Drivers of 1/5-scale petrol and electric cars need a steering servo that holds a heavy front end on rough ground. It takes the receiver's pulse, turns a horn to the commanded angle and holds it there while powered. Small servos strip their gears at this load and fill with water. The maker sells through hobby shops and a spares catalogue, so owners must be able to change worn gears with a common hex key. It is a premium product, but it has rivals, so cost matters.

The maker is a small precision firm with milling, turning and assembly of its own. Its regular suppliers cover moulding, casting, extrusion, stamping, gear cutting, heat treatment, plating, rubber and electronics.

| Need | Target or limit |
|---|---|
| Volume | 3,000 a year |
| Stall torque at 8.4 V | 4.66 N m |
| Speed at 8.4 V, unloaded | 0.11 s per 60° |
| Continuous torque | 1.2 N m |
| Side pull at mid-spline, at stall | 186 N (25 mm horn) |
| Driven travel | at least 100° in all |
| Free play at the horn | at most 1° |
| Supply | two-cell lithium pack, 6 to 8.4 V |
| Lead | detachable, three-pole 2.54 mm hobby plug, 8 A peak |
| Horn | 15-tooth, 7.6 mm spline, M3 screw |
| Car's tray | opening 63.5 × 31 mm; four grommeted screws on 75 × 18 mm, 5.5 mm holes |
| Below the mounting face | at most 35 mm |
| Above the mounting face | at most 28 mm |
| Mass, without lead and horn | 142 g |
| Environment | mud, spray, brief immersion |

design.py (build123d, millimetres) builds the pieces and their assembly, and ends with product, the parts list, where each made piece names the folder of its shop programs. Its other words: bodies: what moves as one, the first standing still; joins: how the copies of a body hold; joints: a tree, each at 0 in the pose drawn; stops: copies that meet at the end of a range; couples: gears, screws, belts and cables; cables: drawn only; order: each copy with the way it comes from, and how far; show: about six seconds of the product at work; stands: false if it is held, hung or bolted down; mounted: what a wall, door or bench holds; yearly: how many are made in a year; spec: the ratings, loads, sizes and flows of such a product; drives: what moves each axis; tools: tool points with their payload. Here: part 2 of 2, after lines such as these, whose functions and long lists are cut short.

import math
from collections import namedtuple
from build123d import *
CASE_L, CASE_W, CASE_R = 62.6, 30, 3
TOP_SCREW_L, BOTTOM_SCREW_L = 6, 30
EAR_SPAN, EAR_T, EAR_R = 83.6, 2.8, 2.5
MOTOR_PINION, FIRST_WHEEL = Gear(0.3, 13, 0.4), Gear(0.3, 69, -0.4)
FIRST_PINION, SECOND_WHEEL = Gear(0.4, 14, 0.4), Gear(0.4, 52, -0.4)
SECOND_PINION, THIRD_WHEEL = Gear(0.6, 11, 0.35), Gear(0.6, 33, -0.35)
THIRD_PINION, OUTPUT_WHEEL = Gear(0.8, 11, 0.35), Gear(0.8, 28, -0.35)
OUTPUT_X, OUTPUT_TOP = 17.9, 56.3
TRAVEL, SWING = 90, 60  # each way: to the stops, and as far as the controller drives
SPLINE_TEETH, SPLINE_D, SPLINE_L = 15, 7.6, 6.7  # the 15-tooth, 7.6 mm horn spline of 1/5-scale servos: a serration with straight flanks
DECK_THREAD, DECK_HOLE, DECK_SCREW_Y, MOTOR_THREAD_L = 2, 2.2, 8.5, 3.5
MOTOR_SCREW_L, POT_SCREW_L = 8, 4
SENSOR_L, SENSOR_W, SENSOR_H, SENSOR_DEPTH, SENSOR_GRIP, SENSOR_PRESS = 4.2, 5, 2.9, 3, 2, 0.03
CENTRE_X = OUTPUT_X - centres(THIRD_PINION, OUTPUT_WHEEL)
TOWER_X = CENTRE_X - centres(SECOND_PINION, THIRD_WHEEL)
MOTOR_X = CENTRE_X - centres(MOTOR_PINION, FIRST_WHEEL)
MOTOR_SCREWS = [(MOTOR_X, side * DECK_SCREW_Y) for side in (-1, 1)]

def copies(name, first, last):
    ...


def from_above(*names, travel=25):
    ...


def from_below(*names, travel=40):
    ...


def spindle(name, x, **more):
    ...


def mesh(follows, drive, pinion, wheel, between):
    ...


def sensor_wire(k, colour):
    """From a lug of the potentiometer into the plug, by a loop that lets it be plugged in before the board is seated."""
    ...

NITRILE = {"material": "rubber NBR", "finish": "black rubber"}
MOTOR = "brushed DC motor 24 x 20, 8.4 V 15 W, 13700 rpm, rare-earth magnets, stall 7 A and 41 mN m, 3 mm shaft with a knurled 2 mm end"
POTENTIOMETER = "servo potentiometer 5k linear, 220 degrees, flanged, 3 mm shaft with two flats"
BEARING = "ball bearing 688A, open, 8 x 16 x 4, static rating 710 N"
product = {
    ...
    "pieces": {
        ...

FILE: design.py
        "Motor": {"bought": MOTOR, "material": "steel", "finish": "zinc steel", "grams": 24,
                  "threads": [{"male": False, "d": DECK_THREAD, "pitch": 0.4, "from": [0, y, 0], "to": [0, y, -MOTOR_THREAD_L]} for _, y in MOTOR_SCREWS]},
        "Motor rotor": {"bought": MOTOR, "material": "steel", "finish": "copper", "grams": 11},
        "Potentiometer": {"bought": POTENTIOMETER, "material": "PBT-GF30", "finish": "black plastic", "grams": 1.4},
        "Potentiometer shaft": {"bought": POTENTIOMETER, "material": "brass", "finish": "brass", "grams": 0.8},
        "Bearing inner ring": {"bought": BEARING, "material": "bearing steel 100Cr6", "finish": "steel", "grams": 0.9},
        "Bearing outer ring": {"bought": BEARING, "material": "bearing steel 100Cr6", "finish": "steel", "grams": 2.2},
        "Centre pin": {"bought": "hardened dowel pin 3 m6 x 20, steel, ISO 8734", "material": "hardened steel, 60 HRC", "finish": "ground steel", "grams": 1.11},
        "Tower pin": {"bought": "hardened dowel pin 3 m6 x 12, steel, ISO 8734", "material": "hardened steel, 60 HRC", "finish": "ground steel", "grams": 0.67},
        "Shim": {"bought": "shim washer 3 x 7 x 0.2, steel", "material": "steel strip, cold rolled", "finish": "steel", "grams": 0.05},
        "Lead socket": {"bought": "sealed servo lead socket, 3 pins at 2.54 mm, keyed, angled, 5 A, 8 A peak", "material": "PBT-GF30", "finish": "black plastic", "grams": 0.6},
        "Sensor socket": {"bought": "board socket JST SH SM03B, 3 pins at 1 mm, keyed, 1 A", "material": "PA6", "finish": "white plastic", "grams": 0.1},
        "Sensor plug": {"bought": "crimp plug JST SHR-03V, 3 pins at 1 mm, keyed, 1 A", "material": "PBT-GF30", "finish": "white plastic", "grams": 0.1},
        "Shaft seal": {"bought": "ORING 8x1", **NITRILE},
        "Cover ring": {"bought": "O-ring 49 x 0.7, NBR", **NITRILE, "grams": 0.08},
        # All twelve screws go in with medium thread locker, which is not among the joins
        "Top screw": {"bought": f"ISO4762 M2.5x{TOP_SCREW_L}", "finish": "blackened steel"},
        "Bottom screw": {"bought": f"ISO4762 M2.5x{BOTTOM_SCREW_L}", "finish": "blackened steel"},
        "Motor screw": {"bought": f"ISO7045 M2x{MOTOR_SCREW_L}"},
        "Sensor screw": {"bought": f"ISO7045 M2x{POT_SCREW_L}"},
    },
    "bodies": {
        "case": ["Gear case-1"],
        "output": ["Output shaft-1", "Bearing outer ring-1", "Bearing inner ring-2", "Sensor coupling-1", "Potentiometer shaft-1"],
        "third gear": ["Third pinion-1", "Third wheel-1"],
        "second gear": ["Second pinion-1", "Second wheel-1"],
        "first gear": ["First pinion-1", "First wheel-1"],
        "motor": ["Motor rotor-1", "Motor pinion-1"],
    },
    "joins": [
        ["Centre pin-1", "Gear case-1", "press"], ["Tower pin-1", "Gear case-1", "press"],
        ["Pin bush-1", "Top cover-1", "press"], ["Pin bush-2", "Top cover-1", "press"],
        ["Bearing outer ring-1", "Output shaft-1", "press"], ["Bearing outer ring-2", "Top cover-1", "press"],
        ["Sensor coupling-1", "Output shaft-1", "press"], ["Sensor coupling-1", "Potentiometer shaft-1", "press"],
        ["First wheel-1", "First pinion-1", "press"], ["Second wheel-1", "Second pinion-1", "press"], ["Third wheel-1", "Third pinion-1", "press"],
        ["Motor pinion-1", "Motor rotor-1", "press"],
        ["Lead socket-1", "Control board-1", "solder"], ["Sensor socket-1", "Control board-1", "solder"], ["Motor-1", "Control board-1", "solder"],
        ["Sensor plug-1", "Sensor socket-1", "press"],  # a friction lock that fingers undo
        ["Socket seal-1", "Lead socket-1", "press"],  # stretched over it
        ["Insulating pad-1", "Control board-1", "glue"], ["Label-1", "Top cover-1", "glue"],  # both self-adhesive
    ],
    "joints": [
        spindle("output", OUTPUT_X, range=[-TRAVEL, TRAVEL]),  # stop to stop; the controller keeps within SWING, and only a push from outside reaches a stop
        spindle("third gear", CENTRE_X),
        spindle("second gear", TOWER_X),
        spindle("first gear", CENTRE_X),
        spindle("motor", MOTOR_X),
    ],
    "stops": [{"joint": "output", "at": side * TRAVEL, "between": ["Output shaft-1", "Gear case-1"]} for side in (-1, 1)],
    "couples": [
        mesh("third gear", "output", THIRD_PINION, OUTPUT_WHEEL, ["Third pinion-1", "Output shaft-1"]),
        mesh("second gear", "third gear", SECOND_PINION, THIRD_WHEEL, ["Second pinion-1", "Third wheel-1"]),
        mesh("first gear", "second gear", FIRST_PINION, SECOND_WHEEL, ["First pinion-1", "Second wheel-1"]),
        mesh("motor", "first gear", MOTOR_PINION, FIRST_WHEEL, ["Motor pinion-1", "First wheel-1"]),
    ],
    "drives": [{"joint": "output", "by": ["Motor-1", "Motor rotor-1"], "rated": 1.2, "peak": 4.66, "speed": 545, "brake": False}],
    "tools": [{"on": "Output shaft-1", "at": [OUTPUT_X, 0, OUTPUT_TOP], "payload_kg": 19}],
    # Rails: VBAT, 6 to 8.4 V and 7 A at stall, from the receiver's pack through the lead socket J1; +5V, 15 mA, from the regulator U2.
    # The hobby plug bears the 1.8 A of the rated torque continuously, the 7 A only for seconds; U1 cuts the drive back in a longer stall.
    # The shunt R3 and the amplifier U5 end each drive pulse at 7.5 A, so that a reversal at speed stays under the socket's 8 A.
    # Motor M1: the bridge Q1 to Q4 on VBAT with its gate drivers U3 and U4, its terminals soldered into the board. Q3 and Q4 together brake it; without power nothing holds it.
    # Potentiometer: +5V, wiper and ground by the three wires below and the plug at J2, read by U1.
    # Command pulse: J1 pin 3 through R1 to U1's comparator. There is no stop button: the car's switch cuts VBAT.
    "cables": [sensor_wire(k, colour) for k, colour in ((-1, "red"), (0, "white"), (1, "black"))],
    "order": [
        {"put": ["Gear case-1"]},
        from_above("Centre pin-1", "Tower pin-1"),
        {"group": "motor", "steps": [{"put": ["Motor-1", "Motor rotor-1"]}, from_above("Motor pinion-1")]},
        from_below("@motor"),
        from_above(*copies("Motor screw", 1, 2)),
        from_below("Potentiometer-1", "Potentiometer shaft-1"),
        from_below(*copies("Sensor screw", 1, 2)),
        from_above("Sensor coupling-1"),
        from_above("Shim-1"),
        {"group": "first gear", "steps": [{"put": ["First wheel-1"]}, from_above("First pinion-1")]},
        from_above("@first gear"),
        from_above("Shim-2"),
        {"group": "second gear", "steps": [{"put": ["Second wheel-1"]}, from_above("Second pinion-1")]},
        from_above("@second gear"),
        from_above("Shim-3"),
        {"group": "output", "steps": [{"put": ["Output shaft-1"]}, from_below("Bearing outer ring-1", "Bearing inner ring-1")]},
        from_above("@output"),
        {"group": "third gear", "steps": [{"put": ["Third pinion-1"]}, from_above("Third wheel-1")]},
        from_above("@third gear"),
        {"group": "top cover", "steps": [{"put": ["Top cover-1"]}, from_below("Shaft seal-1"), from_below("Bearing outer ring-2", "Bearing inner ring-2"),
                                         from_below(*copies("Pin bush", 1, 2)), from_below("Cover ring-1")]},
        from_above("@top cover"),
        from_above(*copies("Top screw", 1, 4)),
        from_below("Case gasket-1"),
        from_below("Finned case-1"),
        from_below("Case gasket-2"),
        {"group": "board", "steps": [{"put": ["Control board-1"]}, from_above("Lead socket-1", "Sensor socket-1", "Insulating pad-1"),
                                     {"put": ["Socket seal-1"], "from": [1, 0, 0], "travel": 10},
                                     {"put": ["Sensor plug-1"], "path": [[-SENSOR_DEPTH - 0.5, 0, 0], [0, 0, 15]]}]},
        from_below("@board"),  # the motor's terminals are soldered now, from the open underside
        from_below("Bottom cover-1"),
        from_below(*copies("Bottom screw", 1, 4)),
        from_above("Label-1"),
    ],
    "show": [{"move": {"output": angle}, "seconds": seconds} for angle, seconds in ((SWING / 2, 0.8), (-SWING / 2, 1.2), (SWING, 1.5), (-SWING, 1.7), (0, 1))],
    "stands": False,
    "mounted": ["Gear case-1"],
    "spec": {
        "size": [EAR_SPAN, CASE_W, OUTPUT_TOP], "grams": 142, "volts": 8.4,
        "loads": [{"joint": "output", "newton_metres": 4.66}, {"on": "Output shaft-1", "newtons": 186, "way": [0, 1, 0], "at": [OUTPUT_X, 0, OUTPUT_TOP - SPLINE_L / 2]}],
    },
}
